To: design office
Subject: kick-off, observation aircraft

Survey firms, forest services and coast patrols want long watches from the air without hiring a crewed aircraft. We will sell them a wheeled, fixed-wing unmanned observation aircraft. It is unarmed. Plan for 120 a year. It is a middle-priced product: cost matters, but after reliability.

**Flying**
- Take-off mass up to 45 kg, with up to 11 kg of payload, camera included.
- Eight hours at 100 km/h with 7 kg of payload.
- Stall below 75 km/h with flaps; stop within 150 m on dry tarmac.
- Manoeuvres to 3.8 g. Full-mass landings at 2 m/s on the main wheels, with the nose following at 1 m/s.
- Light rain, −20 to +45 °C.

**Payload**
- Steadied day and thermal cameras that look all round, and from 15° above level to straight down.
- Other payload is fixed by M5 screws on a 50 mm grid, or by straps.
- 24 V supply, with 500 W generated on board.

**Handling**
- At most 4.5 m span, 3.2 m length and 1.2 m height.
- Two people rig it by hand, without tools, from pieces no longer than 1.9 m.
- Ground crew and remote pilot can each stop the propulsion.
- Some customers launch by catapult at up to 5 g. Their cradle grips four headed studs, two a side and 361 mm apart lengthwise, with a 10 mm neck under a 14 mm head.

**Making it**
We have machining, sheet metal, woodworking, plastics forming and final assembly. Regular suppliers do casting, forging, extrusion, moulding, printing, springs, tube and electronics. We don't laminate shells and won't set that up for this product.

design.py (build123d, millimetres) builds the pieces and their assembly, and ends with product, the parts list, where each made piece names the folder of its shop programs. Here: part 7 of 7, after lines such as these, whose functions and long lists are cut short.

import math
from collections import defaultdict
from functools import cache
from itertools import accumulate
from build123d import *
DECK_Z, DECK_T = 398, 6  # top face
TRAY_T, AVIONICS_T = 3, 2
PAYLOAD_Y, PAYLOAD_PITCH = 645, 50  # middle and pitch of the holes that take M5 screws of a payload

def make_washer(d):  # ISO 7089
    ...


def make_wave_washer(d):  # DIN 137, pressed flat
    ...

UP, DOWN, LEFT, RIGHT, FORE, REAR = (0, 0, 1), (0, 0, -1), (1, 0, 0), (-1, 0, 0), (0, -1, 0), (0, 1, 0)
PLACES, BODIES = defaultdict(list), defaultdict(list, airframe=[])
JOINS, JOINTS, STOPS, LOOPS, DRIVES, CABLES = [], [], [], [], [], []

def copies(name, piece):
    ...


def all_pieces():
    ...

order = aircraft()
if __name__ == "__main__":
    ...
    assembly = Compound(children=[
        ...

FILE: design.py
        *copies("Washer M4", make_washer(4)),  # Washer M4
        *copies("Wave washer M8", make_wave_washer(8)),  # Wave washer M8
    ])

    product = {
        "name": "Twin-boom observation aircraft",
        "yearly": 120,
        "pieces": all_pieces(),
        "bodies": dict(BODIES),
        # "glue" is epoxy on structure, retaining compound on bearings and motor parts, and contact cement on tyres. Screws in metal threads get threadlocker, which is not listed
        # What is undone at rigging has a lock of its own: plungers on levers, booms and tail, self-locking threads under the booms' ring screws, clips through the wing locks, and nylon patches on the trim weights' thumb screws
        "joins": JOINS,
        # Servo arms and rods have no range of their own here: they follow the surface that they work, well inside the servo's 120 degrees
        "joints": JOINTS,
        "stops": STOPS,
        "loops": LOOPS,
        "drives": DRIVES,
        # Supply: the starter-generator (three phases, 500 W, through a plug in the firewall) feeds the generator unit, which holds the 24 V bus, 20 A, through a 25 A fuse,
        #   and charges two 6S batteries, each behind a 15 A fuse. The master switch parts both batteries from the bus.
        # The autopilot starts the engine over CAN: the unit swings the crank back and runs it up over compression, with 45 A in the phases and 15 A from the bus.
        #   Each phase has a silicone lead of 4 mm2 and a 60 A contact: cranking loses 19 W in them and warms them by 0.6 K a second; generating, they carry 8 A.
        #   It neither cranks nor feeds the bus unless the ignition switch is on, so with both switches off every drive is dead.
        # 24 V, fused on the power board: each wing lead 3 A (flap, aileron and two tail servos, on CAN; plugs at the wing joint and at both ends of the boom),
        #   steering and throttle servos 2 A, main radio and transponder 2 A, two brake coils 1 A through Q1 and the plugs in the belly, the payload outlet 3 A, each converter 1 A,
        #   and the gimbal driver 3 A, on CAN (pan motor and encoder; tilt motor with encoder, the gyro and both cameras through the slip ring).
        # 12 V from U1, 0.5 A fused for each wing lead: lights (with a plug at the tip seam), pitot and forward camera.
        # 12 V from U3, for nothing else: the ignition unit 0.6 A (Hall pickup, two plug leads) through the ignition switch and Q2 in series; either stops the engine.
        # 5 V, 3 A from U2: autopilot, which feeds the satellite receiver, rangefinder, fuel probe and backup radio, and drives CAN, Q1 and Q2.
        #   It reads the head's temperature probe through the last two of the engine plug's eight ways; the probe is insulated, so that it gives the ignition no return past Q2.
        # The video of the turret and of the forward camera goes to the main radio.
        # Each lead holds its supply, return and signal cores in one sheath and is tied down along its way; ties, hose clips and small plugs are left out
        "cables": CABLES,
        "order": order,
        "rolls": {"along": FORE, "wheels": [["nose wheel", "Nose tyre-1"], ["left wheel", "Main tyre-1"], ["right wheel", "Main tyre-2"]]},
        # An aircraft. By estimate its balance point must lie 950 to 1,055 behind the nose. Without trim weights it lies at 1,052 dry with the turret alone, at 1,038 with a full tank,
        #   and at 954 dry with the whole payload of 11 kg, toward which the turret counts.
        "balances": True,
        "tools": [{"on": "Payload tray-1", "at": [0, PAYLOAD_Y, DECK_Z + TRAY_T], "payload_kg": 11}],
        "show": [
            {"move": {"propeller": 720, "left aileron": 20, "right aileron": -20, "left ruddervator": 25, "right ruddervator": -25, "nose steering": 25}, "seconds": 1},
            {"move": {"propeller": 2160, "left aileron": -20, "right aileron": 20, "left ruddervator": -25, "right ruddervator": 25, "nose steering": -25}, "seconds": 1},
            {"move": {"propeller": 3960, "left aileron": 0, "right aileron": 0, "left ruddervator": 0, "right ruddervator": 0, "nose steering": 0, "left flap": 25, "right flap": 25, "throttle": 38}, "seconds": 1},
            {"move": {"propeller": 7200, "roll": 700, "camera pan": -90, "camera tilt": -55, "left ruddervator": -15, "right ruddervator": -15}, "seconds": 1.5},
            {"move": {"propeller": 10440, "roll": 1800, "camera pan": 30, "camera tilt": 40, "left flap": 0, "right flap": 0}, "seconds": 1.5},
        ],
        "spec": {
            "size": [4000, 2850, 1020], "volts": 24, "watts": 500,
            "grams": 26600,
            # Estimates at 45 kg: the payload at 3.8 g in flight, the main wheels touching down at 2 m/s, and the nose wheel following at 1 m/s.
            "loads": [{"on": "Payload tray-1", "newtons": 410, "way": DOWN}, {"on": "Nose tyre-1", "newtons": 730, "way": UP}, *({"on": f"Main tyre-{k}", "newtons": 1090, "way": UP} for k in (1, 2))],
        },
    }
